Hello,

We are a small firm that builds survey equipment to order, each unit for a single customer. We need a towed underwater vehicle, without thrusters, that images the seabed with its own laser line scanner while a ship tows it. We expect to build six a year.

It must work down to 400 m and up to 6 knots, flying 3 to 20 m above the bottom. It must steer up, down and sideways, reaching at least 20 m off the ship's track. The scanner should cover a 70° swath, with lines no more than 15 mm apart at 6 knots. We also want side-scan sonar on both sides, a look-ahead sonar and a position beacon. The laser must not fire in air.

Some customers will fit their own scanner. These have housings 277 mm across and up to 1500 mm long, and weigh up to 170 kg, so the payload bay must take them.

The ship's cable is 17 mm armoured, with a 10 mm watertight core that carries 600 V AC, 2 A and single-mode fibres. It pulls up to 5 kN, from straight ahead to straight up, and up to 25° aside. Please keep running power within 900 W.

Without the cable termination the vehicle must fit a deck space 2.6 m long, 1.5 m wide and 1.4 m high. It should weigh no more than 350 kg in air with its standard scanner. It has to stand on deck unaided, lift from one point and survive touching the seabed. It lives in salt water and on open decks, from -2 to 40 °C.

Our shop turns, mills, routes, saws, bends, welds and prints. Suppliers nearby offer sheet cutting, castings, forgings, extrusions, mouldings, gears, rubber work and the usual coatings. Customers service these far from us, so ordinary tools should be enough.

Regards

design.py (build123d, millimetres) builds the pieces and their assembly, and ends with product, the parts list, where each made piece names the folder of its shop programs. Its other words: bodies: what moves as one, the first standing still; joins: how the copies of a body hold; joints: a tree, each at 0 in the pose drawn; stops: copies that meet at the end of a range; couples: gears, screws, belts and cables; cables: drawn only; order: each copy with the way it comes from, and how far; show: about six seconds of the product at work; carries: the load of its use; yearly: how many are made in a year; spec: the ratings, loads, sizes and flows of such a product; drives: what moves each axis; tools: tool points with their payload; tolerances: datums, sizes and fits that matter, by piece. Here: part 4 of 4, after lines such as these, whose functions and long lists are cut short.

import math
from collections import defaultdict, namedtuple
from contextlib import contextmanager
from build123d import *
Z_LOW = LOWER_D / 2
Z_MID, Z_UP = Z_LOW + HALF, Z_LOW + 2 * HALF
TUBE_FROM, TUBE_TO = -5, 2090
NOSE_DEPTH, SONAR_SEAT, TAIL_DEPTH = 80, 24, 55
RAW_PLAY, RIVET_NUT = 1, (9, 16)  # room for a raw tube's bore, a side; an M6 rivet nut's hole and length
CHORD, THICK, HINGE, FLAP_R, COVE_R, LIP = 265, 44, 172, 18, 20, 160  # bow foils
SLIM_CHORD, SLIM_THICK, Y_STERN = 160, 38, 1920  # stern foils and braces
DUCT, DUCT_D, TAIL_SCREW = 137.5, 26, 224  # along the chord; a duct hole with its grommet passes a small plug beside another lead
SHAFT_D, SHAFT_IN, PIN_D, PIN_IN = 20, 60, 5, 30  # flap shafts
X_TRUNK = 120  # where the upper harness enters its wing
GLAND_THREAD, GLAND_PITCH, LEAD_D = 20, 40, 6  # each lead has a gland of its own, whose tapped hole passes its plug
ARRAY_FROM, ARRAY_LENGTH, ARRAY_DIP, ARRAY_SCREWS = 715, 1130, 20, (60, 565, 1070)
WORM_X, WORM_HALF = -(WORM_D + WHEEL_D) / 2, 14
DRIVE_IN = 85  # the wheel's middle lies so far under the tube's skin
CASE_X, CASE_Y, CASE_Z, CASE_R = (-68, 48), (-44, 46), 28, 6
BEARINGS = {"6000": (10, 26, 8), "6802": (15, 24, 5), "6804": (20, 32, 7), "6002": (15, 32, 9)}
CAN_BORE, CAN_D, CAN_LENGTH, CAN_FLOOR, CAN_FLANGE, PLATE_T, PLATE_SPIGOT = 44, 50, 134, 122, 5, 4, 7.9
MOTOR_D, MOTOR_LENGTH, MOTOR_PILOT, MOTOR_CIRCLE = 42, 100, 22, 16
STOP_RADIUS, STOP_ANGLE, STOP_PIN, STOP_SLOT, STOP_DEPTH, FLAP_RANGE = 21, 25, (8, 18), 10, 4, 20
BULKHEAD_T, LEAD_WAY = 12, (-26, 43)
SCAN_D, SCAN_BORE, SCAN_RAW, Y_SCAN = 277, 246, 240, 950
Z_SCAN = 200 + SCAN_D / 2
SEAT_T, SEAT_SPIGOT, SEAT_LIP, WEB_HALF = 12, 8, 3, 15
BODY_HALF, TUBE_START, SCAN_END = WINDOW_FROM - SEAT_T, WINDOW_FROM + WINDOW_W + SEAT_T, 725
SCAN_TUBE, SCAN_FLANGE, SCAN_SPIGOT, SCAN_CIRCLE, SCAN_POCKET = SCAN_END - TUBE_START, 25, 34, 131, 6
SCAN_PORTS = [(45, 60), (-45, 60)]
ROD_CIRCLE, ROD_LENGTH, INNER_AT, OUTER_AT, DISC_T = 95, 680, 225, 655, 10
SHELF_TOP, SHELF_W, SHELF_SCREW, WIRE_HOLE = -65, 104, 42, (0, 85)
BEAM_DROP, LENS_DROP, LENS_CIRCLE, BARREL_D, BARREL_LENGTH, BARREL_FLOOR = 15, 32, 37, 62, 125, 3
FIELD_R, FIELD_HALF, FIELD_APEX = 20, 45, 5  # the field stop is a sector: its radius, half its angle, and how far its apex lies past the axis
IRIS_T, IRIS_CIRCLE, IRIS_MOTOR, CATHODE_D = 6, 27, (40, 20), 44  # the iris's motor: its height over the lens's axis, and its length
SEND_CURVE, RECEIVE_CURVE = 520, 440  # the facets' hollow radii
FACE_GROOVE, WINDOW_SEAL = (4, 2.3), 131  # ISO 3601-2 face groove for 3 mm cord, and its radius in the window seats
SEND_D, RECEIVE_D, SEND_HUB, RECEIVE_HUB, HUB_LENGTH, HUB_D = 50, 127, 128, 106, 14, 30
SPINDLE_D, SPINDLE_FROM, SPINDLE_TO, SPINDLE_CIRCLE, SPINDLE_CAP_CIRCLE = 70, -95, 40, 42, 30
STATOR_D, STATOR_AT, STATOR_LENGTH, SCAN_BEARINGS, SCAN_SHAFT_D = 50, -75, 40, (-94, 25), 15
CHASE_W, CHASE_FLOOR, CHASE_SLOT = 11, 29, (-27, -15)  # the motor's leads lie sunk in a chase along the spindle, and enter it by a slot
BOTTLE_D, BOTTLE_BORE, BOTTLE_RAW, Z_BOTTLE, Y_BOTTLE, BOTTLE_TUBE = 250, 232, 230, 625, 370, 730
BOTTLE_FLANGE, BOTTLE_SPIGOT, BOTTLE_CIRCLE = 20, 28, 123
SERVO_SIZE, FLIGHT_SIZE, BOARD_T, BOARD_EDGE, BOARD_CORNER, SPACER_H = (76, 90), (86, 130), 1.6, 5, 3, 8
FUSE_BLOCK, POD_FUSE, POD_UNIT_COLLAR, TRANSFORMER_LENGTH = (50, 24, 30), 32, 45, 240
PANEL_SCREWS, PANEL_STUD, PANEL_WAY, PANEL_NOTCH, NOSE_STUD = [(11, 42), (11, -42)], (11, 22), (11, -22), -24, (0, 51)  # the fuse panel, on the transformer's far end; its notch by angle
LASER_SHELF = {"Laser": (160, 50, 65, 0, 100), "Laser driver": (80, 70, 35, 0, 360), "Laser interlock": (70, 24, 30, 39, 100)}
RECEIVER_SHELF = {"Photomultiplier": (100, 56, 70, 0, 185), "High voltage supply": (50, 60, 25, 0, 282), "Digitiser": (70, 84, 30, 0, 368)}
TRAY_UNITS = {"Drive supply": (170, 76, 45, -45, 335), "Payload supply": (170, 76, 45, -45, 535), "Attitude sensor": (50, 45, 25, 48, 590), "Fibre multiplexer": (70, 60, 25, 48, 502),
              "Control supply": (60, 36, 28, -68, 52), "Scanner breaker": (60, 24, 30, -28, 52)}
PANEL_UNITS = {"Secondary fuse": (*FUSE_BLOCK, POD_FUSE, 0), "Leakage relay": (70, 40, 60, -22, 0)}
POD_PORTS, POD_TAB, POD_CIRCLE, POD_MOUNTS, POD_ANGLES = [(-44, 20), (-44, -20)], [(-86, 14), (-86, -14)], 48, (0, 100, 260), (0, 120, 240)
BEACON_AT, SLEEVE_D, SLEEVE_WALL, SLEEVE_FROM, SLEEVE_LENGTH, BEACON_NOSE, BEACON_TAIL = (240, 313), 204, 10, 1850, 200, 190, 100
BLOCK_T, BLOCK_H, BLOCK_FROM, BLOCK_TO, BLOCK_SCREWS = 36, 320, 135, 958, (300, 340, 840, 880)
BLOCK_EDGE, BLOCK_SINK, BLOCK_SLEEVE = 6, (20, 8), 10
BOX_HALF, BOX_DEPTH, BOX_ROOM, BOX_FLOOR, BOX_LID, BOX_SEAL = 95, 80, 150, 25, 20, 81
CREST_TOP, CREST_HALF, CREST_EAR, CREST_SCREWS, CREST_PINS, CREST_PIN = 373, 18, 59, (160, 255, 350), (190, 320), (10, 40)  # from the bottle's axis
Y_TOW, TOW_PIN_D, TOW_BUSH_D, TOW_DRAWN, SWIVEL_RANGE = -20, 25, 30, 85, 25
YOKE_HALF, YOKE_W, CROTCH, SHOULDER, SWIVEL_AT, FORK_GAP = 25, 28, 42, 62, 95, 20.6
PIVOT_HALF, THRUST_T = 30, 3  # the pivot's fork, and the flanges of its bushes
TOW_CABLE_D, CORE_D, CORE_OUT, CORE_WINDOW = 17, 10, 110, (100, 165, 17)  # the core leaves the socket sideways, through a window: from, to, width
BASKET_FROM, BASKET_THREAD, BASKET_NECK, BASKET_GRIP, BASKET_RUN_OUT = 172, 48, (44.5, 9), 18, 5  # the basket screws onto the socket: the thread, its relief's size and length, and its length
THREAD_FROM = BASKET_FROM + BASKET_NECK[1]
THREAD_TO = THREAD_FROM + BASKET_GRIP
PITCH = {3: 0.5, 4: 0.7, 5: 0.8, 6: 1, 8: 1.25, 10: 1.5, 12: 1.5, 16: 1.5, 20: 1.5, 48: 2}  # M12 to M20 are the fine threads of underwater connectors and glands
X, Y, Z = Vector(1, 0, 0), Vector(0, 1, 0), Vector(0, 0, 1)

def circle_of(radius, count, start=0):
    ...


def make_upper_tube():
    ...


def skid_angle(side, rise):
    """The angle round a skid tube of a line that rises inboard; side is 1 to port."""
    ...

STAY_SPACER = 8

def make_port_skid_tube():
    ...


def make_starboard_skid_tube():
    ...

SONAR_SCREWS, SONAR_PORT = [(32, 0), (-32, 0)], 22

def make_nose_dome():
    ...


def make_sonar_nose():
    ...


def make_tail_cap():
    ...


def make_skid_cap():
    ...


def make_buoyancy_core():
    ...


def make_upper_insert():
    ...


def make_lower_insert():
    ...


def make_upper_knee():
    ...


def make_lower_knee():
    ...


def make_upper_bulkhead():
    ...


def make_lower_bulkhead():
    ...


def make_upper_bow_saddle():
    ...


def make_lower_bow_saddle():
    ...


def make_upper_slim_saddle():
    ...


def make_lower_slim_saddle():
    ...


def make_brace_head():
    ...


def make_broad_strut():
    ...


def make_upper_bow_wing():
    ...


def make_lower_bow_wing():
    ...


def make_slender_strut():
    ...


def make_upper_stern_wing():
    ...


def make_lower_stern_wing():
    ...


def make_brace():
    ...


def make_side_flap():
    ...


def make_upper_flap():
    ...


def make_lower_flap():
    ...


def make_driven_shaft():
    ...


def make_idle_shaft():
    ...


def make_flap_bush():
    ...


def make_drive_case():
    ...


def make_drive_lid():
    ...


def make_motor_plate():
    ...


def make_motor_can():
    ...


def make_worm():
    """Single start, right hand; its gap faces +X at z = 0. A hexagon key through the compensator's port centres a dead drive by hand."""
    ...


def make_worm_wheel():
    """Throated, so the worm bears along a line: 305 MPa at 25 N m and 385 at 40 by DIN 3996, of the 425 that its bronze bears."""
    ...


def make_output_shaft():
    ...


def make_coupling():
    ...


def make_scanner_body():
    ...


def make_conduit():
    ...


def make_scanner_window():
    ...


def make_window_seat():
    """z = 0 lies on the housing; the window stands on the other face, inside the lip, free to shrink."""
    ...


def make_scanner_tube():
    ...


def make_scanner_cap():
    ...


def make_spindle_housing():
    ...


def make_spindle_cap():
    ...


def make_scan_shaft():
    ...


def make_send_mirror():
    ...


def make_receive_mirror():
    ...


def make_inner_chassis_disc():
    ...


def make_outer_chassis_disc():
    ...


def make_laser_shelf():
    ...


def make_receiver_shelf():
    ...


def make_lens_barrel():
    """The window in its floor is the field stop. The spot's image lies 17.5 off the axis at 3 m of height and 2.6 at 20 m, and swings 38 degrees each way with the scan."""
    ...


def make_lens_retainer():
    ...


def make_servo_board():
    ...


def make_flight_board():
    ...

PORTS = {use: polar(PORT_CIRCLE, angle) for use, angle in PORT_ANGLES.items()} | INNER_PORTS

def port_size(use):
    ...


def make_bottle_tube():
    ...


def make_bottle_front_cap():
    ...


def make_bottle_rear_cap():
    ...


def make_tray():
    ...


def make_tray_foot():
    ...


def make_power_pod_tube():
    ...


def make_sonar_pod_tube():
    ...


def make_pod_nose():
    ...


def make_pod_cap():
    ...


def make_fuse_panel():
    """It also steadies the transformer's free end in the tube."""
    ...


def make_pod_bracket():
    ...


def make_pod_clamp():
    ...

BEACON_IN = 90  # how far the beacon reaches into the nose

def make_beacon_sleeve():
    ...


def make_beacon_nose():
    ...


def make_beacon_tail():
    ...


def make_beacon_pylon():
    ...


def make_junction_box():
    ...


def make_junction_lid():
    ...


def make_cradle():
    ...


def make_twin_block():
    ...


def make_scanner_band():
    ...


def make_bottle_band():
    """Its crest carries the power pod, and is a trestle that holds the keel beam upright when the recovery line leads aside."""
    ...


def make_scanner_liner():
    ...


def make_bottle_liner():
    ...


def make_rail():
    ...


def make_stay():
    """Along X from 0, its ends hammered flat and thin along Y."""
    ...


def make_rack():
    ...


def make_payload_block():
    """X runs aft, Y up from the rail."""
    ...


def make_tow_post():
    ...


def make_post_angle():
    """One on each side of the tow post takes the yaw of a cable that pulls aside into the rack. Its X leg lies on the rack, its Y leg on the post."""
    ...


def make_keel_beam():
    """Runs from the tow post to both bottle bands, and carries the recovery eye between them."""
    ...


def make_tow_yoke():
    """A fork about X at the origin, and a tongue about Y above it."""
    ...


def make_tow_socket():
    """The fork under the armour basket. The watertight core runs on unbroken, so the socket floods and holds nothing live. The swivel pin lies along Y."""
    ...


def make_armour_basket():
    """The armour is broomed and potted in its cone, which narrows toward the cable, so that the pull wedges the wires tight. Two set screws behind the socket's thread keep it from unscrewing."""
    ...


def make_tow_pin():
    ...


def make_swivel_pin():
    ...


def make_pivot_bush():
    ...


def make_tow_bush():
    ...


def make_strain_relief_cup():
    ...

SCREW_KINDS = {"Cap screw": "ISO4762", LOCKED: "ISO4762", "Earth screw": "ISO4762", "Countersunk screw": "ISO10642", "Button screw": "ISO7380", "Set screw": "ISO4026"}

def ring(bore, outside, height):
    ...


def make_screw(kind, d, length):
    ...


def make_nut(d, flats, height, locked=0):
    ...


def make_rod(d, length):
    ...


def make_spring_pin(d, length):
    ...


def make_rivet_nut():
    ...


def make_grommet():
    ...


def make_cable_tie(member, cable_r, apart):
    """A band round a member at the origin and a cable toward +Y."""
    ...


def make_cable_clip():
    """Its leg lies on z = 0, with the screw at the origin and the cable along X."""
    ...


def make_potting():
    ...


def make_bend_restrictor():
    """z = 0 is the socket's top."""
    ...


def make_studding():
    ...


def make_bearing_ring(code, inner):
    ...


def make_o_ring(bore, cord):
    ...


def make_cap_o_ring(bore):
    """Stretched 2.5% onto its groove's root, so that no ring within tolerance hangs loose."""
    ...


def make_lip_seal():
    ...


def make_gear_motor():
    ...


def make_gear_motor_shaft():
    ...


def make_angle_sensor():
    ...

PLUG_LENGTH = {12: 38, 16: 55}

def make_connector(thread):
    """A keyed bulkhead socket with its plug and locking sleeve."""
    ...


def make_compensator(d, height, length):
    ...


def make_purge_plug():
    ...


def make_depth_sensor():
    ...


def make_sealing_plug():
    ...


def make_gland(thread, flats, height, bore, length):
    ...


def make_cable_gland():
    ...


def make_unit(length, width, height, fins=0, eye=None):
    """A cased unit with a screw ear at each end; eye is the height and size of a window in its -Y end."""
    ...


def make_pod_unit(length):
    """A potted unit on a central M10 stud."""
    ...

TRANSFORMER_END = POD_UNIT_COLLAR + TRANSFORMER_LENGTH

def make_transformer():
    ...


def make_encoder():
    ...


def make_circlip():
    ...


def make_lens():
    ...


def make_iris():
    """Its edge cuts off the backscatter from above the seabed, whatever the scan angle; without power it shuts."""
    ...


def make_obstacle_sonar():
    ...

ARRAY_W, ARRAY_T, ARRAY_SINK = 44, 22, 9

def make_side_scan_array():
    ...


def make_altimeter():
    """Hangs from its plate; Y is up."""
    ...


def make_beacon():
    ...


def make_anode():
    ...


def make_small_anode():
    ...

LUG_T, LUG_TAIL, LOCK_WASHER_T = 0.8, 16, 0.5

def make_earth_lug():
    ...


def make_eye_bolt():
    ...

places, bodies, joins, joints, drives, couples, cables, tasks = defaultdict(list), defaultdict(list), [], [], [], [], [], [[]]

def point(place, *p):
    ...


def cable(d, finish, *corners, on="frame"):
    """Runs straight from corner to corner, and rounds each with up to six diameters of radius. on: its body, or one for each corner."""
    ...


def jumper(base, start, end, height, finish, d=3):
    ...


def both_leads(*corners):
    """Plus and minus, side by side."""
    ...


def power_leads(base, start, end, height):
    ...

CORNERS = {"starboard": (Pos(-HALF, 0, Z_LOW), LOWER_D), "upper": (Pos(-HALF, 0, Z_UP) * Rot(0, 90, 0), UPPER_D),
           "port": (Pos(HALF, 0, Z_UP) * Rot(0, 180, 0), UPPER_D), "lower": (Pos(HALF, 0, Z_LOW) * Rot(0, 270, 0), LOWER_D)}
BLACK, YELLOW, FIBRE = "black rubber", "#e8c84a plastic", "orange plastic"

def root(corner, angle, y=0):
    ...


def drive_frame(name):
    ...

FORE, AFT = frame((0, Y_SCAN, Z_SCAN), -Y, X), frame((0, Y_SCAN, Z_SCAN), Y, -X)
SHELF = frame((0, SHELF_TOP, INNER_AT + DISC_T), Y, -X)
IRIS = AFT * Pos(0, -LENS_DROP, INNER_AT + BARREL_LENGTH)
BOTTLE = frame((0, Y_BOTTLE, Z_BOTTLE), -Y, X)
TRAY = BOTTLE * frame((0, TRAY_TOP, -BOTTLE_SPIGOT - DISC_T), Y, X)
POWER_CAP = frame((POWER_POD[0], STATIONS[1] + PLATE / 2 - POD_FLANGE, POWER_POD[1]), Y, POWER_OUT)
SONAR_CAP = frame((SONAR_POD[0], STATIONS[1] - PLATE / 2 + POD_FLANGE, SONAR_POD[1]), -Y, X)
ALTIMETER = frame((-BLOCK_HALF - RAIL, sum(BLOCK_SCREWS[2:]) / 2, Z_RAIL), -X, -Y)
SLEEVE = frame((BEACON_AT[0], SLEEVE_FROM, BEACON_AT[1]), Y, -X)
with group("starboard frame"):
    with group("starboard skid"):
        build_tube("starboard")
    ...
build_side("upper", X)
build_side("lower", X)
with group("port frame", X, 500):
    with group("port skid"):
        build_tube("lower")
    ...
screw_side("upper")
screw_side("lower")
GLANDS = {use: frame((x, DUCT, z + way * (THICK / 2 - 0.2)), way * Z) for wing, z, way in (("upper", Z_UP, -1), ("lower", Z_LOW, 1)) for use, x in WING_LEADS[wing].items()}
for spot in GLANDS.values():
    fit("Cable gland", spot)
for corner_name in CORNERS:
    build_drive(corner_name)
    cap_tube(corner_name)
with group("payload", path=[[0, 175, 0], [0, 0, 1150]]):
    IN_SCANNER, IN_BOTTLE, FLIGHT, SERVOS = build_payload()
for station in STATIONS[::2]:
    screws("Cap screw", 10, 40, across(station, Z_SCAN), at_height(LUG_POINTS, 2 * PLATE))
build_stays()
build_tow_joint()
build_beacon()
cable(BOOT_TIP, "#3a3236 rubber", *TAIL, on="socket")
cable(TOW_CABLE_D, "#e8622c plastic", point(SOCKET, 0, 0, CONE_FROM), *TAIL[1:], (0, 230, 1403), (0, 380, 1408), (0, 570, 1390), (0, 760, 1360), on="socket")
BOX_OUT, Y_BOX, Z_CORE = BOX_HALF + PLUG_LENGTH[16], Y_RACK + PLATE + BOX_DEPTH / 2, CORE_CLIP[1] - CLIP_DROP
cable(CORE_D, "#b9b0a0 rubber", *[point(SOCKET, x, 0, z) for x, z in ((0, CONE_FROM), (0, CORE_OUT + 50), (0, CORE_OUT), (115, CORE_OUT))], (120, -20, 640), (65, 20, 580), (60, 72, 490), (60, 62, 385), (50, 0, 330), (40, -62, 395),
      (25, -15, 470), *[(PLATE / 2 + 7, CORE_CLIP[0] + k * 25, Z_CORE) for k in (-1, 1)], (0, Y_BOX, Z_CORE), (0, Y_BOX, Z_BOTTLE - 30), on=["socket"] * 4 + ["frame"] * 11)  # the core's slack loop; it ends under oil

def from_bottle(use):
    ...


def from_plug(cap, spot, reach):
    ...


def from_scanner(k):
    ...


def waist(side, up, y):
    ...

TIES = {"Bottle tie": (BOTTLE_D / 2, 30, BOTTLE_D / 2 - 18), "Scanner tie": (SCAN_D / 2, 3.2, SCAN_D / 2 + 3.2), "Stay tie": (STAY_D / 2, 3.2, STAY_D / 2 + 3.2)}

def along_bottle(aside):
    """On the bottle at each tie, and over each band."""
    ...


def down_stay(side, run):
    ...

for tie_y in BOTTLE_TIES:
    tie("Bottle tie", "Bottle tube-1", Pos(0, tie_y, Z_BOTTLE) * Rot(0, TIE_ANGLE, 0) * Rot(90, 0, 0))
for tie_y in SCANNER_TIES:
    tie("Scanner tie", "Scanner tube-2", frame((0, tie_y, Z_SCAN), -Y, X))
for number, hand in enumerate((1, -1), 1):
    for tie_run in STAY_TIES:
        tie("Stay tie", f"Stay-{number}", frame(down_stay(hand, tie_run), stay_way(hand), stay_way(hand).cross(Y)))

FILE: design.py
cable(10, BLACK, (0, Y_BOX, Z_BOTTLE + BOX_OUT), (0, Y_BOX, 806), (-80, Y_BOX, 806), (-72, 350, 749), *along_bottle(-2.3), (-76, 1092, 748), *from_plug(POWER_CAP, POD_PORTS[0], 47)[::-1])
cable(10, BLACK, *from_plug(POWER_CAP, POD_PORTS[1], 33), (-66, 1078, 755), *along_bottle(2.3)[::-1], (-60, 350, 755), (-62, 257, 770), *from_bottle("power")[::-1])
cable(8, BLACK, (-BOX_OUT, Y_BOX, Z_BOTTLE), (-180, Y_BOX, Z_BOTTLE), (-180, 257, 645), *from_bottle("fibre")[::-1])
cable(10, YELLOW, (BOX_OUT, Y_BOX, Z_BOTTLE), (183, Y_BOX, Z_BOTTLE), (183, 88, 590), (110, 88, 430), *from_scanner(0)[::-1])
cable(10, BLACK, *from_bottle("scanner"), (-130, 257, 555), (-130, 175, 490), (-120, 105, 400), *from_scanner(1)[::-1])
cable(8, BLACK, *from_bottle("sonar pod"), (174, 257, 640), (174, 400, 600), *from_plug(SONAR_CAP, POD_PORTS[0], 60)[::-1])
SENSOR_RUN = [*from_bottle("sonars"), (-150, 257, 720), (-150, 340, 590)]
cable(6, BLACK, *SENSOR_RUN, waist(-1, 6, 450), waist(-1, 6, 700), (-145, 760, 540), point(ALTIMETER, 0, 53, 30), point(ALTIMETER, 0, -25, 30))
cable(6, BLACK, *SENSOR_RUN, waist(-1, -6, 450), waist(-1, -6, 1100), *[(0, y, Z_SCAN + TIES["Scanner tie"][2]) for y in (1220, 1390)], (130, 1470, 470),
      (BEACON_AT[0], 1540, 340), point(SLEEVE, 0, 0, -BEACON_NOSE - 50), point(SLEEVE, 0, 0, -BEACON_IN))
for hand, skid, start in ((1, "lower", [(135, 870, 520), (135, 880, 430)]), (-1, "starboard", [(130, 865, 520), (80, 865, 489), (-80, 865, 489), (-135, 885, 445)])):
    down = [(hand * 172, 935, 435), (hand * 178, 985, 430), *[down_stay(hand, run) - Y * TIES["Stay tie"][2] for run in (170, 400)], (hand * 480, 965, 185), (hand * 560, 1025, 180), (hand * 618, 1025, 130)]
    cable(6, BLACK, *from_plug(SONAR_CAP, POD_PORTS[1], 30), *start, *down, point(root(skid, skid_angle(hand, 180 + ARRAY_DIP), 1025), -hand * ARRAY_W / 2, 0, ARRAY_T / 2))
cable(9, YELLOW, (391, 2005, Z_LOW + SLIM_THICK / 2), (391, 2005, 130), (382, 2050, 420), (407, 2050, 600), (385, 2005, 1070), (385, 2005, Z_UP - SLIM_THICK / 2))  # the handling line, tied round both stern wings; its turns are left off

TRUNKS = {"upper": [(X_TRUNK, 257, 760), (X_TRUNK, DUCT, 790), (X_TRUNK, DUCT, 1015)], "lower": [(135, 257, 545), (130, 175, 480), (105, 150, 345), (0, DUCT, 345), (0, DUCT, 185)]}


def into_wing(use, wing, lane):
    """A lead's way from the bottle to the middle of a bow wing's duct. It is drawn in from the tube, small plug first, out through its own hole, and the split gland closes round it."""
    return [*from_bottle(use), *[Vector(p) + lane for p in TRUNKS[wing]], *[point(GLANDS[use], 0, 0, z) for z in (42, -3, 0.2 - THICK / 2)]]


for wing, other in (("upper", "port"), ("lower", "starboard")):
    tip, duct = CASE_Y[1] + PLATE_T + CAN_LENGTH + PLUG_LENGTH[12], DUCT - HINGE
    to_motor = [(LEAD_WAY[0], tip + 30, LEAD_WAY[1]), (WORM_X, tip + 30, 0), (WORM_X, tip, 0)]
    lift = CORNERS[other][1] / 2 - DRIVE_IN
    cable(LEAD_D, BLACK, *into_wing(wing, wing, Y * 3.2), *[point(drive_frame(wing), p) for p in ((0, duct + 3.2, 64), (LEAD_WAY[0], duct + 12, LEAD_WAY[1] + 3), (LEAD_WAY[0], 40, LEAD_WAY[1]), *to_motor)])
    cable(LEAD_D, BLACK, *into_wing(other, wing, Y * -3.2), *[point(drive_frame(other), p) for p in ((53, duct, -lift), (57, -5, 36), (32, 24, LEAD_WAY[1]), (LEAD_WAY[0], 24, LEAD_WAY[1]), *to_motor)])
cable(LEAD_D, BLACK, *into_wing("obstacle sonar", "upper", X * -5.4), *[point(CORNERS["upper"][0], p) for p in ((0, DUCT - 3, 76), (0, 70, 76), (0, 25, 0), (0, TUBE_FROM - SONAR_SEAT + 24, 0))])


def port_way(use, end, height):
    """From the inner end of one of the bottle's connectors to a terminal on the tray."""
    x, y = PORTS[use]
    return [point(BOTTLE, x, y, BOTTLE_FLANGE - port_size(use)), point(BOTTLE, x, y, -BOTTLE_SPIGOT - 15), point(TRAY, 0.7 * x, 60, height), point(TRAY, *end[:2], height), point(TRAY, end)]


def from_port(use, end, height, d=3, finish="grey plastic"):
    cable(d, finish, *port_way(use, end, height))


for unit_name in ("Drive supply", "Payload supply", "Control supply"):
    for core_height, core_colour in ((92, "brown plastic"), (85, "blue plastic")):
        from_port("power", IN_BOTTLE[unit_name], core_height, 4, core_colour)
from_port("fibre", IN_BOTTLE["Fibre multiplexer"], 80, finish=FIBRE)
power_leads(TRAY, IN_BOTTLE["Payload supply"], IN_BOTTLE["Scanner breaker"], 72)
both_leads(*port_way("scanner", IN_BOTTLE["Scanner breaker"], 72))
for use_name, plug in (("scanner", "outputs"), ("sonar pod", "outputs"), ("obstacle sonar", "outputs"), ("sonars", "sonars"), ("depth", "depth")):
    from_port(use_name, FLIGHT[plug], 60)
for use_name in ("sonar pod", "obstacle sonar"):  # commands and echoes, by Ethernet
    from_port(use_name, IN_BOTTLE["Fibre multiplexer"], 75, finish="blue plastic")
for number, (use_name, servo) in enumerate(zip(CORNERS, SERVOS)):
    power_leads(TRAY, IN_BOTTLE["Drive supply"], servo["supply"], 64 + 3 * number)
    jumper(TRAY, FLIGHT["bus"], servo["bus"], 40 + 3 * number, "blue plastic")
    for plug in ("motor", "hall", "angle"):
        from_port(use_name, servo[plug], 52 + 3 * number)
power_leads(TRAY, IN_BOTTLE["Payload supply"], FLIGHT["supply"], 78)
for terminal in (FLIGHT["control"], IN_BOTTLE["Fibre multiplexer"]):
    power_leads(TRAY, IN_BOTTLE["Control supply"], terminal, 60)
jumper(TRAY, FLIGHT["bus"], IN_BOTTLE["Scanner breaker"], 46, "blue plastic")
jumper(TRAY, FLIGHT["link"], IN_BOTTLE["Fibre multiplexer"], 58, "blue plastic")
jumper(TRAY, FLIGHT["attitude"], IN_BOTTLE["Attitude sensor"], 62, "blue plastic")


def from_scanner_port(k, half=FORE):
    return [point(half, *SCAN_PORTS[k], z) for z in (SCAN_END + SCAN_FLANGE - 16, OUTER_AT - 15)]


def down_to(half, terminal, height=95):
    return [point(half * SHELF, *terminal[:2], height), point(half * SHELF, terminal)]


def overhead(lane, *along):
    """In line with the conduit, at a place in its bore."""
    return [point(FORE, WIRE_HOLE[0] + lane[0], WIRE_HOLE[1] + lane[1], z) for z in along]


INTERLOCK, ENCODER_AT = IN_SCANNER["Laser interlock"], SPINDLE_TO + 9
for unit_name in ("Laser interlock", "supply"):
    both_leads(*from_scanner_port(1), *down_to(FORE, IN_SCANNER[unit_name]))
cable(3, "blue plastic", *down_to(FORE, IN_SCANNER["bus"])[::-1], *overhead((6.5, 4), 300, -300), *down_to(AFT, IN_SCANNER["Digitiser"]))  # the scan motor's commands
cable(3, "grey plastic", *from_scanner_port(1), *down_to(FORE, INTERLOCK, 105))  # the enable line
both_leads(*from_scanner_port(1, AFT), *overhead((0, 0), -560, 300), *down_to(FORE, INTERLOCK))  # the immersion switch
power_leads(FORE * SHELF, INTERLOCK, IN_SCANNER["Laser driver"], 78)
both_leads(*from_scanner_port(1), *overhead((0, -6), 560, -300), *down_to(AFT, IN_SCANNER["Digitiser"]))
both_leads(*down_to(FORE, INTERLOCK)[::-1], *overhead((0, 6), 270, -300), *down_to(AFT, IN_SCANNER["High voltage supply"]))
TO_IRIS = [point(IRIS, 0, IRIS_MOTOR[0] + up, IRIS_T / 2) for up in (30, 9)]
both_leads(*down_to(AFT, IN_SCANNER["High voltage supply"], 103)[::-1], *TO_IRIS)  # the interlock's 24 V, looped on
cable(3, "grey plastic", *down_to(AFT, IN_SCANNER["Digitiser"], 110)[::-1], *TO_IRIS)
jumper(AFT * SHELF, IN_SCANNER["Digitiser"], IN_SCANNER["High voltage supply"], 50, "grey plastic")  # enable and gain
cable(3, FIBRE, *from_scanner_port(0), *overhead((6.5, 0), 560, -300), *down_to(AFT, IN_SCANNER["Digitiser"]))
cable(3, "blue plastic", point(FORE, 0, 21, ENCODER_AT), *overhead((-6.5, 0), ENCODER_AT, -300), *down_to(AFT, IN_SCANNER["Digitiser"]))  # the line sync
power_leads(FORE * SHELF, IN_SCANNER["Laser driver"], IN_SCANNER["Laser"], 85)
power_leads(AFT * SHELF, IN_SCANNER["High voltage supply"], IN_SCANNER["Photomultiplier"], 84)
jumper(AFT * SHELF, IN_SCANNER["Digitiser"], IN_SCANNER["Photomultiplier"], 92, "grey plastic")
MOTOR_RUN = [(60, 95), (CHASE_FLOOR + 2, SPINDLE_TO + 20), (CHASE_FLOOR + 2, CHASE_SLOT[1]), (20, CHASE_SLOT[0] - 2), (20, STATOR_AT + STATOR_LENGTH)]
for plug, side in (("motor", 1), ("hall", -1)):
    cable(3, "grey plastic", *down_to(FORE, IN_SCANNER[plug])[::-1], *overhead((6 * side, -8), 300, 200), *[point(FORE, 2 * side, y, z) for y, z in MOTOR_RUN])
for terminal, side in ((IN_SCANNER["angle"], 1), (INTERLOCK, -1)):
    cable(3, "blue plastic", *down_to(FORE, terminal)[::-1], *overhead((7 * side, 6), 300, ENCODER_AT), point(FORE, 0, 21, ENCODER_AT))

# ---------------------------------------------------------------- pieces
ALUMINIUM, PROFILE, STAINLESS, ACETAL = "aluminium 6061-T6", "aluminium 6063-T6", "stainless steel 316", "acetal (POM)"
YELLOW_PAINT, BLACK_PAINT, ANODISED, CLEAR_ANODISED = "#f3b62b paint", "#2e2c33 paint", "#2a2930 anodised", "aluminium"
MADE = {
    (ALUMINIUM, YELLOW_PAINT): ["Upper tube"],
    (ALUMINIUM, "#ecc63c paint"): ["Power pod tube", "Sonar pod tube", "Pod nose", "Pod cap"],  # hard anodised under the paint, seal faces too
    (ALUMINIUM, BLACK_PAINT): ["Port skid tube", "Starboard skid tube", "Upper bow saddle", "Lower bow saddle", "Upper slim saddle", "Lower slim saddle", "Brace head", "Beacon sleeve"],
    (PROFILE, BLACK_PAINT): ["Broad strut", "Upper bow wing", "Lower bow wing", "Slender strut", "Upper stern wing", "Lower stern wing", "Brace", "Side flap", "Upper flap", "Lower flap"],
    (ALUMINIUM, ANODISED): ["Drive case", "Drive lid", "Motor plate", "Motor can", "Scanner body", "Scanner tube", "Scanner cap", "Window seat", "Conduit", "Spindle housing", "Spindle cap", "Lens barrel", "Lens retainer", "Bottle tube",
                            "Bottle front cap", "Bottle rear cap", "Cradle", "Twin block", "Rail", "Rack", "Tow post", "Post angle", "Pod clamp", "Beacon pylon", "Inner chassis disc", "Outer chassis disc"],
    (ALUMINIUM, CLEAR_ANODISED): ["Upper insert", "Lower insert", "Upper knee", "Lower knee", "Upper bulkhead", "Lower bulkhead", "Laser shelf", "Receiver shelf", "Tray", "Tray foot", "Pod bracket", "Fuse panel", "Scanner band", "Bottle band", "Keel beam"],
    (STAINLESS, "stainless steel"): ["Driven shaft", "Idle shaft", "Output shaft", "Coupling", "Scan shaft", "Stay", "Tow yoke", "Tow socket", "Armour basket", "Tow pin", "Swivel pin"],
    ("phenolic laminate", "#5a3a24 plastic"): ["Tow bush", "Pivot bush"],
    ("HDPE", "#45434b plastic"): ["Nose dome", "Sonar nose"],
    ("HDPE", "#2e2c33 plastic"): ["Skid cap"],
    ("HDPE", "#f3b62b plastic"): ["Tail cap"],
    ("HDPE", "#e2b626 plastic"): ["Payload block", "Beacon nose", "Beacon tail"],
    (ACETAL, "#2e2c33 plastic"): ["Junction box", "Junction lid", "Flap bush"],
    (ACETAL, "#55535a plastic"): ["Strain relief cup"],
    ("acrylic", "clear"): ["Scanner window"],
    ("rubber EPDM", "black rubber"): ["Scanner liner", "Bottle liner"],
    ("FR4", "green"): ["Servo board", "Flight board"],
}


def thread(male, d, start, end, pitch=None):
    return {"male": male, "d": d, "pitch": pitch or PITCH[d], "from": list(start), "to": list(end)}


def unit(name, grams, finish="aluminium", material=None, threads=None):
    return {"bought": name, "grams": grams, "finish": finish, **({"material": material} if material else {}), **({"threads": threads} if threads else {})}


def stainless(name):
    return {"bought": name, "material": STAINLESS, "finish": "stainless steel"}


def nitrile(name):
    return {"bought": name, "material": "rubber NBR", "finish": "black rubber"}


def port(d, length=None):
    return [thread(True, d, (0, 0, 0), (0, 0, -(length or d)))]


GEAR_MOTOR = "brushless gear motor 42 mm, 48 V 100 W, 3000 rpm, Hall sensors, steel planetary gearbox 5:1, 1.4 N m, 3 N m peak, runs in oil"
SCAN_MOTOR = "frameless brushless motor 50 x 40, 24 V 60 W, Hall sensors"
SCAN_ENCODER = "optical kit encoder 4096 lines with index and RS-422 line driver, 5 V, bore 15"
O_RINGS = {"Motor O-ring": (40.5, 2), "Lid O-ring": (62.5, 2), "Pod O-ring": (119.6, 3), "Box O-ring": (2 * BOX_SEAL - 3, 3), "Bottle O-ring": (220, 4), "Scanner O-ring": (234, 4),
           "Window O-ring": (2 * WINDOW_SEAL - FACE_GROOVE[0], 3), "Lens O-ring": (45, 2.5)}
CONNECTORS = {"Supply connector": "3 contacts, 600 V 15 A, key A", "Mains connector": "3 contacts, 110 V 15 A, key B", "Connector": "8 contacts for data and 24 V 15 A, key C",
              "Array connector": "8 screened contacts, key D", "Fibre connector": "optical, one single-mode fibre"}
BOUGHT = {
    **{name: stainless(f"{SCREW_KINDS[name.rpartition(' ')[0]]} {name.split()[-1]}") for name in places if name.rpartition(" ")[0] in SCREW_KINDS},
    **{f"Bearing {code} {side} ring": {"bought": f"BEARING {code}"} for code in BEARINGS for side in ("outer", "inner")},
    **{name: nitrile(f"ORING {bore}x{cord}") for name, (bore, cord) in O_RINGS.items()},
    "Cross pin": unit("coiled spring pin ISO 8750 5 x 30, stainless", 3, "stainless steel"), "Stop pin": unit("coiled spring pin ISO 8750 8 x 18, stainless", 4, "stainless steel"),
    "Crest pin": unit("coiled spring pin ISO 8750 10 x 40, stainless", 14, "stainless steel"),
    # A matched set from a gear maker, its ends and bore finished to order: the shop can neither hob a throat nor grind a thread
    "Worm": unit("worm shaft of a worm gear set, centre distance 40, module 1.5, single start, case-hardened and ground", 110, "steel", "case-hardening steel 16MnCr5"),
    "Worm wheel": unit("throated wheel of a worm gear set, centre distance 40, module 1.5, 40 teeth, CuSn12, bore 20 H7", 345, "bronze", "phosphor bronze"),
    # From a maker of scan polygons, their hubs finished to order: the shop can neither diamond-cut, coat nor balance an optic
    **{name: unit(f"pyramidal scan mirror {d} mm, four diamond-cut facets R{curve} alike to 10 arc seconds, enhanced aluminium coat, balanced to G1 at 4000 rpm", grams, "polished aluminium", ALUMINIUM)
       for name, d, curve, grams in (("Send mirror", SEND_D, SEND_CURVE, 110), ("Receive mirror", RECEIVE_D, RECEIVE_CURVE, 1190))},
    "Buoyancy core": unit("subsea buoyancy cylinder 217 x 490, skinned closed-cell PVC foam of 300 kg/m3, for 450 m, crushes at 7 MPa", 5360, "#d9cfb4 plastic", "foam"),  # sold cut to size
    "Rivet nut": unit("blind rivet nut M6, small head, A4", 4, "stainless steel", STAINLESS, [thread(False, 6, (0, 0, -6), (0, 0, -RIVET_NUT[1]))]),
    "Duct grommet": unit("grommet sleeve for a 20 mm hole, 18 long, NBR", 1, "black rubber", "rubber NBR"), "Cable clip": unit("cushioned cable clip for 10 mm, long leg, A4", 9, "stainless steel", STAINLESS),
    **{name: {**unit("cable tie 7.6 wide, weatherproof", grams, "black plastic", "PA6"), "flexible": True} for name, grams in zip(TIES, (10, 11, 1))},
    "Armour potting": unit("socketing resin", 90, "#6b5a3a plastic"),
    "Bend restrictor": unit("flanged polyurethane bend restrictor for 17 mm cable", 125, "#3a3236 rubber", "TPU"),
    "Primary fuse": unit("fuse block with fuse 10 x 38, 3 A 600 V, slow", 45, "black plastic"), "Secondary fuse": unit("fuse block with fuse 10 x 38, 10 A 250 V, slow", 45, "black plastic"),
    "Leakage relay": unit("residual-current relay 30 mA, 40 ms, breaks both poles of 110 V 16 A, resets when its supply is cut", 190, "grey plastic"),
    "Tie rod": stainless(f"ROD M10x{ROD_LENGTH}"), "Rod nut": stainless("ISO7040 M10"), "Stay nut": stainless("ISO7040 M10"), "Post nut": stainless("ISO7040 M10"),
    "Tow nut": stainless("ISO7040 M16"), "Tow washer": stainless("ISO7089 M16"), "Sensor magnet": {"bought": "MAGNET 6x3"},  # magnetised across its diameter
    "Eye bolt": unit("eye bolt DIN 444 M10, A4", 38, "stainless steel", STAINLESS, [thread(True, 10, (0, 0, -12), (0, 0, -42))]),
    "Lip seal": unit("rotary shaft lip seal 20 x 30 x 5, NBR", 4, "black rubber", "rubber NBR"),
    "Preload spring": unit("bearing preload wave washer 26 x 32", 2, "steel", "spring steel"),
    "Circlip": {**unit("circlip DIN 472 32 x 1.2", 2, "steel", "spring steel"), "flexible": True},
    "Stay spacer": unit("round spacer 10.5 x 20 x 8, A4", 14, "stainless steel", STAINLESS),
    "Block sleeve": unit("round spacer 6.4 x 10 x 28, A4", 10, "stainless steel", STAINLESS),
    **{f"Large washer M{d}": unit(f"large washer ISO 7093 M{d}, A4", grams, "stainless steel", STAINLESS) for d, grams in ((6, 3), (8, 6))},
    "Earth lug": unit("earth ring terminal M4, tinned", 1, "tin", "copper"), "Earth lock washer": unit("toothed lock washer DIN 6798 M4", 0.2, "stainless steel", STAINLESS),
    "Bonding washer": unit("serrated earthing washer M5, A4", 0.2, "stainless steel", STAINLESS), "Bonding washer M6": unit("serrated earthing washer M6, A4", 0.3, "stainless steel", STAINLESS),
    "Bonding screw": unit("cup-point set screw ISO 4029 M6 x 10, A4", 1.5, "stainless steel", STAINLESS, port(6, 10)),
    "Board spacer": unit("round spacer 3.2 x 6 x 8", 1),
    "Gear motor": unit(GEAR_MOTOR, 620, "steel", threads=[thread(False, 3, (x, y, 0), (x, y, 8)) for x, y in circle_of(MOTOR_CIRCLE, 3, 90)]),
    "Gear motor shaft": unit(GEAR_MOTOR, 10, "steel"),
    "Angle encoder": unit("potted magnetic absolute angle encoder, 5 V, 12 bit, RS-422 outputs", 25, "black plastic", "PA6-GF30"),
    "Scan motor stator": unit(SCAN_MOTOR, 330, "copper"), "Scan motor rotor": unit(SCAN_MOTOR, 110, "steel"),
    "Scan encoder": unit(SCAN_ENCODER, 25, "black plastic"), "Scan encoder disc": unit(SCAN_ENCODER, 10),
    **{name: unit(f"keyed underwater bulkhead connector M16 with plug, {kind}", 95, "black plastic", threads=port(16)) for name, kind in CONNECTORS.items()},
    "Small connector": unit("keyed underwater bulkhead connector M12 with plug, 16 contacts, 48 V 6 A", 40, "black plastic", threads=port(12)),
    "Sonar connector": unit("keyed underwater bulkhead connector M12 with plug, 8 contacts for Ethernet and 24 V 2 A, key E", 40, "black plastic", threads=port(12)),
    "Compensator": unit("diaphragm oil compensator M12, 20 ml", 70, "black plastic", threads=port(12, 10)),
    "Box compensator": unit("diaphragm oil compensator M12, 60 ml", 160, "black plastic", threads=port(12, BOX_LID)),
    "Purge plug": unit("purge plug M16 with O-ring", 40, "stainless steel", STAINLESS, port(16)),
    "Depth sensor": unit("pressure sensor 50 bar M16, 24 V", 85, "stainless steel", STAINLESS, port(16)),
    "Immersion switch": unit("pressure switch M16, 24 V, shuts at 0.2 bar, bears 60 bar", 85, "stainless steel", STAINLESS, port(16)),
    "Sealing plug": unit("screw plug M8 with O-ring", 6, "stainless steel", STAINLESS, port(8)),
    "Cable gland": unit("split cable gland M20 for one 6 mm cable", 40, "stainless steel", STAINLESS, port(GLAND_THREAD, 8)),
    "Core gland": unit("underwater cable gland M16 with O-ring, for 10 mm cable", 40, "stainless steel", STAINLESS, port(16)),
    "Sensor gland": unit("underwater cable gland M8 with O-ring, for 3 mm cable", 10, "stainless steel", STAINLESS, port(8, 10)),
    "Laser interlock": unit("laser safety relay 24 V 5 A with scan-fail monitor", 90, "#e8c84a plastic"),
    "Laser": unit("Nd:YAG laser head 532 nm 200 mW with focusing optics for a round 3 mm beam", 1300, ANODISED), "Laser driver": unit("laser driver 24 V 60 W with heat sink", 420),
    "Photomultiplier": unit("photomultiplier module, 44 mm cathode, in magnetic shield", 560, ANODISED), "High voltage supply": unit("high voltage module 24 V, 3 W, set from 0 to 1250 V by its control input, with enable input and overcurrent trip", 140),
    "Digitiser": unit("digitiser 14 bit with encoder input, control outputs, RS-485 port and fibre link, 24 V 12 W", 300), "Drive supply": unit("power supply 110 V AC to 48 V, 600 W, 1200 W for 5 s", 950),
    "Payload supply": unit("power supply 110 V AC to 24 V, 350 W", 850), "Attitude sensor": unit("attitude and heading sensor, 5 V", 75, "#d0601c paint"),
    "Control supply": unit("encapsulated power supply 110 V AC to 24 V, 20 W, class II, fused", 95, "black plastic"),
    "Scanner breaker": unit("electronic circuit breaker 24 V 10 A, limits at 12 A, switched and reset by RS-485", 60, "grey plastic"),
    "Fibre multiplexer": unit("fibre multiplexer for RS-485 and two Ethernet channels, 24 V 6 W", 160), "Splice tray": unit("terminal block 600 V with fibre splice tray", 110, "grey plastic"),
    "Transformer": unit("potted transformer 600 V to 110 V, 1000 VA", 9000, "black plastic", threads=port(10, 16) + [thread(False, 5, (x, y, TRANSFORMER_END), (x, y, TRANSFORMER_END - 12)) for x, y in PANEL_SCREWS]),
    "Side-scan electronics": unit("side-scan sonar transceiver 24 V 25 W", 1900, threads=port(10, 16)),
    "Side-scan array": unit("side-scan sonar transducer 100/500 kHz, 1130 long", 2400, "#4a4046 plastic"),
    "Obstacle sonar": unit("forward obstacle sonar head 24 V 8 W", 2100, "#b5a9a8 plastic", threads=[thread(False, 8, (x, y, 0), (x, y, 18)) for x, y in SONAR_SCREWS]),
    "Altimeter": unit("acoustic altimeter 500 kHz, 24 V 2 W", 600, "black plastic"), "Acoustic beacon": unit("acoustic position responder 24 V", 1700, ANODISED),
    "Receiver lens": unit("achromatic lens 50 mm, f 125, with 532 nm filter", 35, "clear", "glass"), "Range iris": unit("motorised zero-aperture iris 40 mm, 24 V, spring-shut without power", 70, ANODISED),
    "Anode": unit("zinc disc anode 50 mm", 235, "zinc", "zinc"), "Small anode": unit("zinc disc anode 30 mm", 62, "zinc", "zinc"),
}
PLANNED_THREADS = {**{pin: [thread(True, 16, (0, 0, -2 * half - 4), (0, 0, -2 * half - 27.5), 2)] for pin, half in (("Tow pin", PIVOT_HALF), ("Swivel pin", YOKE_HALF))},
                   **{piece: [thread(male, BASKET_THREAD, (0, 0, THREAD_FROM), (0, 0, THREAD_TO))] for piece, male in (("Tow socket", True), ("Armour basket", False))},
                   "Scanner body": [thread(False, 10, (x, y, WEB_HALF), (x, y, -WEB_HALF)) for x, y in circle_of(ROD_CIRCLE, 4, 45)]}


def copies(piece, shape):
    return [place * shape for place in places[piece]]


if __name__ == "__main__":
    assembly = Compound(children=[
        *copies("Upper tube", make_upper_tube()),  # Upper tube
        *copies("Power pod tube", make_power_pod_tube()),  # Power pod tube
        *copies("Sonar pod tube", make_sonar_pod_tube()),  # Sonar pod tube
        *copies("Pod nose", make_pod_nose()),  # Pod nose
        *copies("Pod cap", make_pod_cap()),  # Pod cap
        *copies("Port skid tube", make_port_skid_tube()),  # Port skid tube
        *copies("Starboard skid tube", make_starboard_skid_tube()),  # Starboard skid tube
        *copies("Upper bow saddle", make_upper_bow_saddle()),  # Upper bow saddle
        *copies("Lower bow saddle", make_lower_bow_saddle()),  # Lower bow saddle
        *copies("Upper slim saddle", make_upper_slim_saddle()),  # Upper slim saddle
        *copies("Lower slim saddle", make_lower_slim_saddle()),  # Lower slim saddle
        *copies("Brace head", make_brace_head()),  # Brace head
        *copies("Beacon sleeve", make_beacon_sleeve()),  # Beacon sleeve
        *copies("Broad strut", make_broad_strut()),  # Broad strut
        *copies("Upper bow wing", make_upper_bow_wing()),  # Upper bow wing
        *copies("Lower bow wing", make_lower_bow_wing()),  # Lower bow wing
        *copies("Slender strut", make_slender_strut()),  # Slender strut
        *copies("Upper stern wing", make_upper_stern_wing()),  # Upper stern wing
        *copies("Lower stern wing", make_lower_stern_wing()),  # Lower stern wing
        *copies("Brace", make_brace()),  # Brace
        *copies("Side flap", make_side_flap()),  # Side flap
        *copies("Upper flap", make_upper_flap()),  # Upper flap
        *copies("Lower flap", make_lower_flap()),  # Lower flap
        *copies("Drive case", make_drive_case()),  # Drive case
        *copies("Drive lid", make_drive_lid()),  # Drive lid
        *copies("Motor plate", make_motor_plate()),  # Motor plate
        *copies("Motor can", make_motor_can()),  # Motor can
        *copies("Scanner body", make_scanner_body()),  # Scanner body
        *copies("Scanner tube", make_scanner_tube()),  # Scanner tube
        *copies("Scanner cap", make_scanner_cap()),  # Scanner cap
        *copies("Window seat", make_window_seat()),  # Window seat
        *copies("Conduit", make_conduit()),  # Conduit
        *copies("Spindle housing", make_spindle_housing()),  # Spindle housing
        *copies("Spindle cap", make_spindle_cap()),  # Spindle cap
        *copies("Lens barrel", make_lens_barrel()),  # Lens barrel
        *copies("Lens retainer", make_lens_retainer()),  # Lens retainer
        *copies("Bottle tube", make_bottle_tube()),  # Bottle tube
        *copies("Bottle front cap", make_bottle_front_cap()),  # Bottle front cap
        *copies("Bottle rear cap", make_bottle_rear_cap()),  # Bottle rear cap
        *copies("Cradle", make_cradle()),  # Cradle
        *copies("Twin block", make_twin_block()),  # Twin block
        *copies("Rail", make_rail()),  # Rail
        *copies("Rack", make_rack()),  # Rack
        *copies("Tow post", make_tow_post()),  # Tow post
        *copies("Post angle", make_post_angle()),  # Post angle
        *copies("Pod clamp", make_pod_clamp()),  # Pod clamp
        *copies("Beacon pylon", make_beacon_pylon()),  # Beacon pylon
        *copies("Inner chassis disc", make_inner_chassis_disc()),  # Inner chassis disc
        *copies("Outer chassis disc", make_outer_chassis_disc()),  # Outer chassis disc
        *copies("Upper insert", make_upper_insert()),  # Upper insert
        *copies("Lower insert", make_lower_insert()),  # Lower insert
        *copies("Upper knee", make_upper_knee()),  # Upper knee
        *copies("Lower knee", make_lower_knee()),  # Lower knee
        *copies("Upper bulkhead", make_upper_bulkhead()),  # Upper bulkhead
        *copies("Lower bulkhead", make_lower_bulkhead()),  # Lower bulkhead
        *copies("Laser shelf", make_laser_shelf()),  # Laser shelf
        *copies("Receiver shelf", make_receiver_shelf()),  # Receiver shelf
        *copies("Tray", make_tray()),  # Tray
        *copies("Tray foot", make_tray_foot()),  # Tray foot
        *copies("Pod bracket", make_pod_bracket()),  # Pod bracket
        *copies("Fuse panel", make_fuse_panel()),  # Fuse panel
        *copies("Scanner band", make_scanner_band()),  # Scanner band
        *copies("Bottle band", make_bottle_band()),  # Bottle band
        *copies("Keel beam", make_keel_beam()),  # Keel beam
        *copies("Send mirror", make_send_mirror()),  # Send mirror
        *copies("Receive mirror", make_receive_mirror()),  # Receive mirror
        *copies("Driven shaft", make_driven_shaft()),  # Driven shaft
        *copies("Idle shaft", make_idle_shaft()),  # Idle shaft
        *copies("Output shaft", make_output_shaft()),  # Output shaft
        *copies("Coupling", make_coupling()),  # Coupling
        *copies("Scan shaft", make_scan_shaft()),  # Scan shaft
        *copies("Stay", make_stay()),  # Stay
        *copies("Tow yoke", make_tow_yoke()),  # Tow yoke
        *copies("Tow socket", make_tow_socket()),  # Tow socket
        *copies("Armour basket", make_armour_basket()),  # Armour basket
        *copies("Tow pin", make_tow_pin()),  # Tow pin
        *copies("Swivel pin", make_swivel_pin()),  # Swivel pin
        *copies("Worm", make_worm()),  # Worm
        *copies("Worm wheel", make_worm_wheel()),  # Worm wheel

        *copies("Tow bush", make_tow_bush()),  # Tow bush
        *copies("Pivot bush", make_pivot_bush()),  # Pivot bush
        *copies("Nose dome", make_nose_dome()),  # Nose dome
        *copies("Sonar nose", make_sonar_nose()),  # Sonar nose
        *copies("Skid cap", make_skid_cap()),  # Skid cap
        *copies("Tail cap", make_tail_cap()),  # Tail cap
        *copies("Payload block", make_payload_block()),  # Payload block
        *copies("Beacon nose", make_beacon_nose()),  # Beacon nose
        *copies("Beacon tail", make_beacon_tail()),  # Beacon tail
        *copies("Junction box", make_junction_box()),  # Junction box
        *copies("Junction lid", make_junction_lid()),  # Junction lid
        *copies("Flap bush", make_flap_bush()),  # Flap bush
        *copies("Strain relief cup", make_strain_relief_cup()),  # Strain relief cup
        *copies("Scanner window", make_scanner_window()),  # Scanner window
        *copies("Buoyancy core", make_buoyancy_core()),  # Buoyancy core
        *copies("Scanner liner", make_scanner_liner()),  # Scanner liner
        *copies("Bottle liner", make_bottle_liner()),  # Bottle liner
        *copies("Servo board", make_servo_board()),  # Servo board
        *copies("Flight board", make_flight_board()),  # Flight board
        *copies("Cap screw M10x80", make_screw("Cap screw", 10, 80)),  # Cap screw M10x80
        *copies("Countersunk screw M6x30", make_screw("Countersunk screw", 6, 30)),  # Countersunk screw M6x30
        *copies("Button screw M6x30", make_screw("Button screw", 6, 30)),  # Button screw M6x30
        *copies("Countersunk screw M3x25", make_screw("Countersunk screw", 3, 25)),  # Countersunk screw M3x25
        *copies("Cap screw M4x16", make_screw("Cap screw", 4, 16)),  # Cap screw M4x16
        *copies("Cap screw M4x12", make_screw("Cap screw", 4, 12)),  # Cap screw M4x12
        *copies("Cap screw M8x100", make_screw("Cap screw", 8, 100)),  # Cap screw M8x100
        *copies("Button screw M6x20", make_screw("Button screw", 6, 20)),  # Button screw M6x20
        *copies("Button screw M6x16", make_screw("Button screw", 6, 16)),  # Button screw M6x16
        *copies("Cap screw M8x30", make_screw("Cap screw", 8, 30)),  # Cap screw M8x30
        *copies("Cap screw M5x20", make_screw("Cap screw", 5, 20)),  # Cap screw M5x20
        *copies("Cap screw with thread lock M5x25", make_screw("Cap screw with thread lock", 5, 25)),  # Cap screw with thread lock M5x25
        *copies("Cap screw with thread lock M5x60", make_screw("Cap screw with thread lock", 5, 60)),  # Cap screw with thread lock M5x60
        *copies("Cap screw M3x16", make_screw("Cap screw", 3, 16)),  # Cap screw M3x16
        *copies("Earth screw M4x10", make_screw("Earth screw", 4, 10)),  # Earth screw M4x10
        *copies("Cap screw M6x40", make_screw("Cap screw", 6, 40)),  # Cap screw M6x40
        *copies("Cap screw with thread lock M8x40", make_screw("Cap screw with thread lock", 8, 40)),  # Cap screw with thread lock M8x40
        *copies("Countersunk screw M5x20", make_screw("Countersunk screw", 5, 20)),  # Countersunk screw M5x20
        *copies("Cap screw M5x30", make_screw("Cap screw", 5, 30)),  # Cap screw M5x30
        *copies("Cap screw with thread lock M10x25", make_screw("Cap screw with thread lock", 10, 25)),  # Cap screw with thread lock M10x25
        *copies("Cap screw M8x40", make_screw("Cap screw", 8, 40)),  # Cap screw M8x40
        *copies("Countersunk screw M6x20", make_screw("Countersunk screw", 6, 20)),  # Countersunk screw M6x20
        *copies("Cap screw M6x45", make_screw("Cap screw", 6, 45)),  # Cap screw M6x45
        *copies("Cap screw M6x25", make_screw("Cap screw", 6, 25)),  # Cap screw M6x25
        *copies("Cap screw M10x40", make_screw("Cap screw", 10, 40)),  # Cap screw M10x40
        *copies("Cap screw M10x30", make_screw("Cap screw", 10, 30)),  # Cap screw M10x30
        *copies("Cap screw with thread lock M8x25", make_screw("Cap screw with thread lock", 8, 25)),  # Cap screw with thread lock M8x25
        *copies("Set screw M8x30", make_screw("Set screw", 8, 30)),  # Set screw M8x30
        *copies("Button screw M6x25", make_screw("Button screw", 6, 25)),  # Button screw M6x25
        *copies("Cap screw M8x130", make_screw("Cap screw", 8, 130)),  # Cap screw M8x130
        *copies("Cap screw M6x30", make_screw("Cap screw", 6, 30)),  # Cap screw M6x30
        *copies("Cap screw M10x55", make_screw("Cap screw", 10, 55)),  # Cap screw M10x55
        *copies("Cap screw with thread lock M10x30", make_screw("Cap screw with thread lock", 10, 30)),  # Cap screw with thread lock M10x30
        *copies("Cap screw with thread lock M10x40", make_screw("Cap screw with thread lock", 10, 40)),  # Cap screw with thread lock M10x40
        *copies("Cap screw with thread lock M10x80", make_screw("Cap screw with thread lock", 10, 80)),  # Cap screw with thread lock M10x80
        *copies("Cap screw with thread lock M8x80", make_screw("Cap screw with thread lock", 8, 80)),  # Cap screw with thread lock M8x80
        *copies("Set screw M5x8", make_screw("Set screw", 5, 8)),  # Set screw M5x8
        *copies("Bonding screw", make_screw("Set screw", 6, 10)),  # Bonding screw
        *copies("Bearing 6000 outer ring", make_bearing_ring("6000", False)),  # Bearing 6000 outer ring
        *copies("Bearing 6000 inner ring", make_bearing_ring("6000", True)),  # Bearing 6000 inner ring
        *copies("Bearing 6802 outer ring", make_bearing_ring("6802", False)),  # Bearing 6802 outer ring
        *copies("Bearing 6802 inner ring", make_bearing_ring("6802", True)),  # Bearing 6802 inner ring
        *copies("Bearing 6804 outer ring", make_bearing_ring("6804", False)),  # Bearing 6804 outer ring
        *copies("Bearing 6804 inner ring", make_bearing_ring("6804", True)),  # Bearing 6804 inner ring
        *copies("Bearing 6002 outer ring", make_bearing_ring("6002", False)),  # Bearing 6002 outer ring
        *copies("Bearing 6002 inner ring", make_bearing_ring("6002", True)),  # Bearing 6002 inner ring
        *copies("Motor O-ring", make_o_ring(*O_RINGS["Motor O-ring"])),  # Motor O-ring
        *copies("Lid O-ring", make_o_ring(*O_RINGS["Lid O-ring"])),  # Lid O-ring
        *copies("Pod O-ring", make_o_ring(*O_RINGS["Pod O-ring"])),  # Pod O-ring
        *copies("Box O-ring", make_o_ring(*O_RINGS["Box O-ring"])),  # Box O-ring
        *copies("Bottle O-ring", make_cap_o_ring(BOTTLE_BORE)),  # Bottle O-ring
        *copies("Scanner O-ring", make_cap_o_ring(SCAN_BORE)),  # Scanner O-ring
        *copies("Window O-ring", make_o_ring(*O_RINGS["Window O-ring"])),  # Window O-ring
        *copies("Lens O-ring", make_o_ring(*O_RINGS["Lens O-ring"])),  # Lens O-ring
        *copies("Cross pin", make_spring_pin(PIN_D, 30)),  # Cross pin
        *copies("Stop pin", make_spring_pin(*STOP_PIN)),  # Stop pin
        *copies("Crest pin", make_spring_pin(*CREST_PIN)),  # Crest pin
        *copies("Rivet nut", make_rivet_nut()),  # Rivet nut
        *copies("Duct grommet", make_grommet()),  # Duct grommet
        *copies("Cable clip", make_cable_clip()),  # Cable clip
        *copies("Bottle tie", make_cable_tie(*TIES["Bottle tie"])),  # Bottle tie
        *copies("Scanner tie", make_cable_tie(*TIES["Scanner tie"])),  # Scanner tie
        *copies("Stay tie", make_cable_tie(*TIES["Stay tie"])),  # Stay tie
        *copies("Armour potting", make_potting()),  # Armour potting
        *copies("Bend restrictor", make_bend_restrictor()),  # Bend restrictor
        *copies("Primary fuse", make_unit(*FUSE_BLOCK)),  # Primary fuse
        *copies("Secondary fuse", make_unit(*FUSE_BLOCK)),  # Secondary fuse
        *copies("Leakage relay", make_unit(*PANEL_UNITS["Leakage relay"][:3])),  # Leakage relay
        *copies("Tie rod", make_studding()),  # Tie rod
        *copies("Rod nut", make_nut(10, 16, 8.4, 11.4)),  # Rod nut
        *copies("Stay nut", make_nut(10, 16, 8.4, 11.4)),  # Stay nut
        *copies("Post nut", make_nut(10, 16, 8.4, 11.4)),  # Post nut
        *copies("Tow nut", make_nut(16, 24, 14.8, 19.6)),  # Tow nut
        *copies("Tow washer", ring(17, 30, 3)),  # Tow washer
        *copies("Sensor magnet", make_rod(6, 3)),  # Sensor magnet
        *copies("Eye bolt", make_eye_bolt()),  # Eye bolt
        *copies("Lip seal", make_lip_seal()),  # Lip seal
        *copies("Preload spring", ring(26, 31.6, 1)),  # Preload spring
        *copies("Circlip", make_circlip()),  # Circlip
        *copies("Stay spacer", ring(10.5, 20, STAY_SPACER)),  # Stay spacer
        *copies("Block sleeve", ring(6.4, BLOCK_SLEEVE, BLOCK_T - BLOCK_SINK[1])),  # Block sleeve
        *copies("Large washer M6", ring(6.4, 18, 1.6)),  # Large washer M6
        *copies("Large washer M8", ring(8.4, 24, 2)),  # Large washer M8
        *copies("Earth lug", make_earth_lug()),  # Earth lug
        *copies("Earth lock washer", ring(4.3, 8, LOCK_WASHER_T)),  # Earth lock washer
        *copies("Bonding washer", ring(5.3, 9, LOCK_WASHER_T)),  # Bonding washer
        *copies("Bonding washer M6", ring(6.4, 11, LOCK_WASHER_T)),  # Bonding washer M6
        *copies("Board spacer", ring(3.2, 6, SPACER_H)),  # Board spacer
        *copies("Gear motor", make_gear_motor()),  # Gear motor
        *copies("Gear motor shaft", make_gear_motor_shaft()),  # Gear motor shaft
        *copies("Angle encoder", make_angle_sensor()),  # Angle encoder
        *copies("Scan motor stator", ring(30, STATOR_D - 0.06, STATOR_LENGTH)),  # Scan motor stator
        *copies("Scan motor rotor", ring(19.06, 29, STATOR_LENGTH)),  # Scan motor rotor
        *copies("Scan encoder", make_encoder()),  # Scan encoder
        *copies("Scan encoder disc", ring(SCAN_SHAFT_D + 0.06, 26, 12)),  # Scan encoder disc
        *copies("Connector", make_connector(16)),  # Connector
        *copies("Supply connector", make_connector(16)),  # Supply connector
        *copies("Mains connector", make_connector(16)),  # Mains connector
        *copies("Array connector", make_connector(16)),  # Array connector
        *copies("Fibre connector", make_connector(16)),  # Fibre connector
        *copies("Small connector", make_connector(12)),  # Small connector
        *copies("Sonar connector", make_connector(12)),  # Sonar connector
        *copies("Compensator", make_compensator(30, 45, 10)),  # Compensator
        *copies("Box compensator", make_compensator(50, 48, BOX_LID)),  # Box compensator
        *copies("Purge plug", make_purge_plug()),  # Purge plug
        *copies("Depth sensor", make_depth_sensor()),  # Depth sensor
        *copies("Immersion switch", make_depth_sensor()),  # Immersion switch
        *copies("Sealing plug", make_sealing_plug()),  # Sealing plug
        *copies("Cable gland", make_cable_gland()),  # Cable gland
        *copies("Core gland", make_gland(16, 20, 22, CORE_D + 0.2, 16)),  # Core gland
        *copies("Sensor gland", make_gland(8, 10, 16, 3.2, 10)),  # Sensor gland
        *copies("Laser", make_unit(*LASER_SHELF["Laser"][:3], eye=(-SHELF_TOP - BEAM_DROP, 20))),  # Laser
        *copies("Laser driver", make_unit(*LASER_SHELF["Laser driver"][:3], fins=3)),  # Laser driver
        *copies("Laser interlock", make_unit(*LASER_SHELF["Laser interlock"][:3])),  # Laser interlock
        *copies("Photomultiplier", make_unit(*RECEIVER_SHELF["Photomultiplier"][:3], eye=(-SHELF_TOP - LENS_DROP + FIELD_R / 2, CATHODE_D))),  # Photomultiplier
        *copies("High voltage supply", make_unit(*RECEIVER_SHELF["High voltage supply"][:3])),  # High voltage supply
        *copies("Digitiser", make_unit(*RECEIVER_SHELF["Digitiser"][:3])),  # Digitiser
        *copies("Drive supply", make_unit(*TRAY_UNITS["Drive supply"][:3], fins=4)),  # Drive supply
        *copies("Payload supply", make_unit(*TRAY_UNITS["Payload supply"][:3], fins=4)),  # Payload supply
        *copies("Control supply", make_unit(*TRAY_UNITS["Control supply"][:3])),  # Control supply
        *copies("Scanner breaker", make_unit(*TRAY_UNITS["Scanner breaker"][:3])),  # Scanner breaker
        *copies("Attitude sensor", make_unit(*TRAY_UNITS["Attitude sensor"][:3])),  # Attitude sensor
        *copies("Fibre multiplexer", make_unit(*TRAY_UNITS["Fibre multiplexer"][:3])),  # Fibre multiplexer
        *copies("Splice tray", make_unit(60, 70, 30)),  # Splice tray
        *copies("Transformer", make_transformer()),  # Transformer
        *copies("Side-scan electronics", make_pod_unit(230)),  # Side-scan electronics
        *copies("Side-scan array", make_side_scan_array()),  # Side-scan array
        *copies("Obstacle sonar", make_obstacle_sonar()),  # Obstacle sonar
        *copies("Altimeter", make_altimeter()),  # Altimeter
        *copies("Acoustic beacon", make_beacon()),  # Acoustic beacon
        *copies("Receiver lens", make_lens()),  # Receiver lens
        *copies("Range iris", make_iris()),  # Range iris
        *copies("Anode", make_anode()),  # Anode
        *copies("Small anode", make_small_anode()),  # Small anode
    ])

product = {
    "name": "Steerable towed underwater vehicle with laser line scanner",
    "yearly": 6,
    "pieces": {**{name: {"folder": name.lower().replace(" ", "_"), "material": material, "finish": finish, **({"threads": PLANNED_THREADS[name]} if name in PLANNED_THREADS else {})}
                  for (material, finish), names in MADE.items() for name in names}, **BOUGHT},
    "bodies": {"frame": ["Starboard skid tube-1"], **bodies},
    "joins": joins,
    "joints": joints,
    "stops": [{"joint": "tow pivot", "at": at, "between": ["Tow yoke-1", "Tow post-1"]} for at in (TOW_DRAWN - 90, TOW_DRAWN)]
    + [{"joint": "tow swivel", "at": at, "between": ["Tow socket-1", "Tow yoke-1"]} for at in (-SWIVEL_RANGE, SWIVEL_RANGE)],
    "couples": couples,
    "drives": drives,
    "cables": cables,
    "tolerances": {"together": [[blade, shaft] for blade in ("Side flap", "Upper flap", "Lower flap") for shaft in ("Driven shaft", "Idle shaft")] + [["Coupling", "Output shaft"], ["Bottle band", "Keel beam"]]},
    "order": tasks[0],
    "tools": [{"on": "Scanner body-1", "at": [0, Y_SCAN, Z_SCAN - SCAN_D / 2], "payload_kg": 81}],
    "carries": [{"on": ["Cradle-1", "Cradle-3"], "newtons": 1700}],
    "show": [
        {"move": {"tow pivot": 45, "scan shaft": 360}, "seconds": 1.2},
        {"move": {"upper flap": 20, "lower flap": -20, "tow pivot": 25, "scan shaft": 720}, "seconds": 1},
        {"move": {"upper flap": -20, "lower flap": 20, "tow pivot": 65, "scan shaft": 1080}, "seconds": 1.2},
        {"move": {"upper flap": 0, "lower flap": 0, "port flap": 20, "starboard flap": -20, "tow pivot": 45, "tow swivel": 15, "scan shaft": 1440}, "seconds": 1},
        {"move": {"port flap": -20, "starboard flap": 20, "tow swivel": -15, "scan shaft": 1800}, "seconds": 1.2},
        {"move": {"port flap": 0, "starboard flap": 0, "tow swivel": 0, "tow pivot": 0, "scan shaft": 2160}, "seconds": 1},
    ],
    "spec": {"grams": 350000, "depth_m": 400, "ip": 68, "watts": 900, "use": "outdoor, wet, salt water", "celsius": [-2, 40], "rpm": 4000,
             "loads": [{"joint": f"{name} flap", "newton_metres": 25} for name in CORNERS] + [{"on": "Tow post-1", "newtons": 5000, "way": [0, -0.7, 0.7], "at": [0, Y_TOW, Z_MID]}]},
}
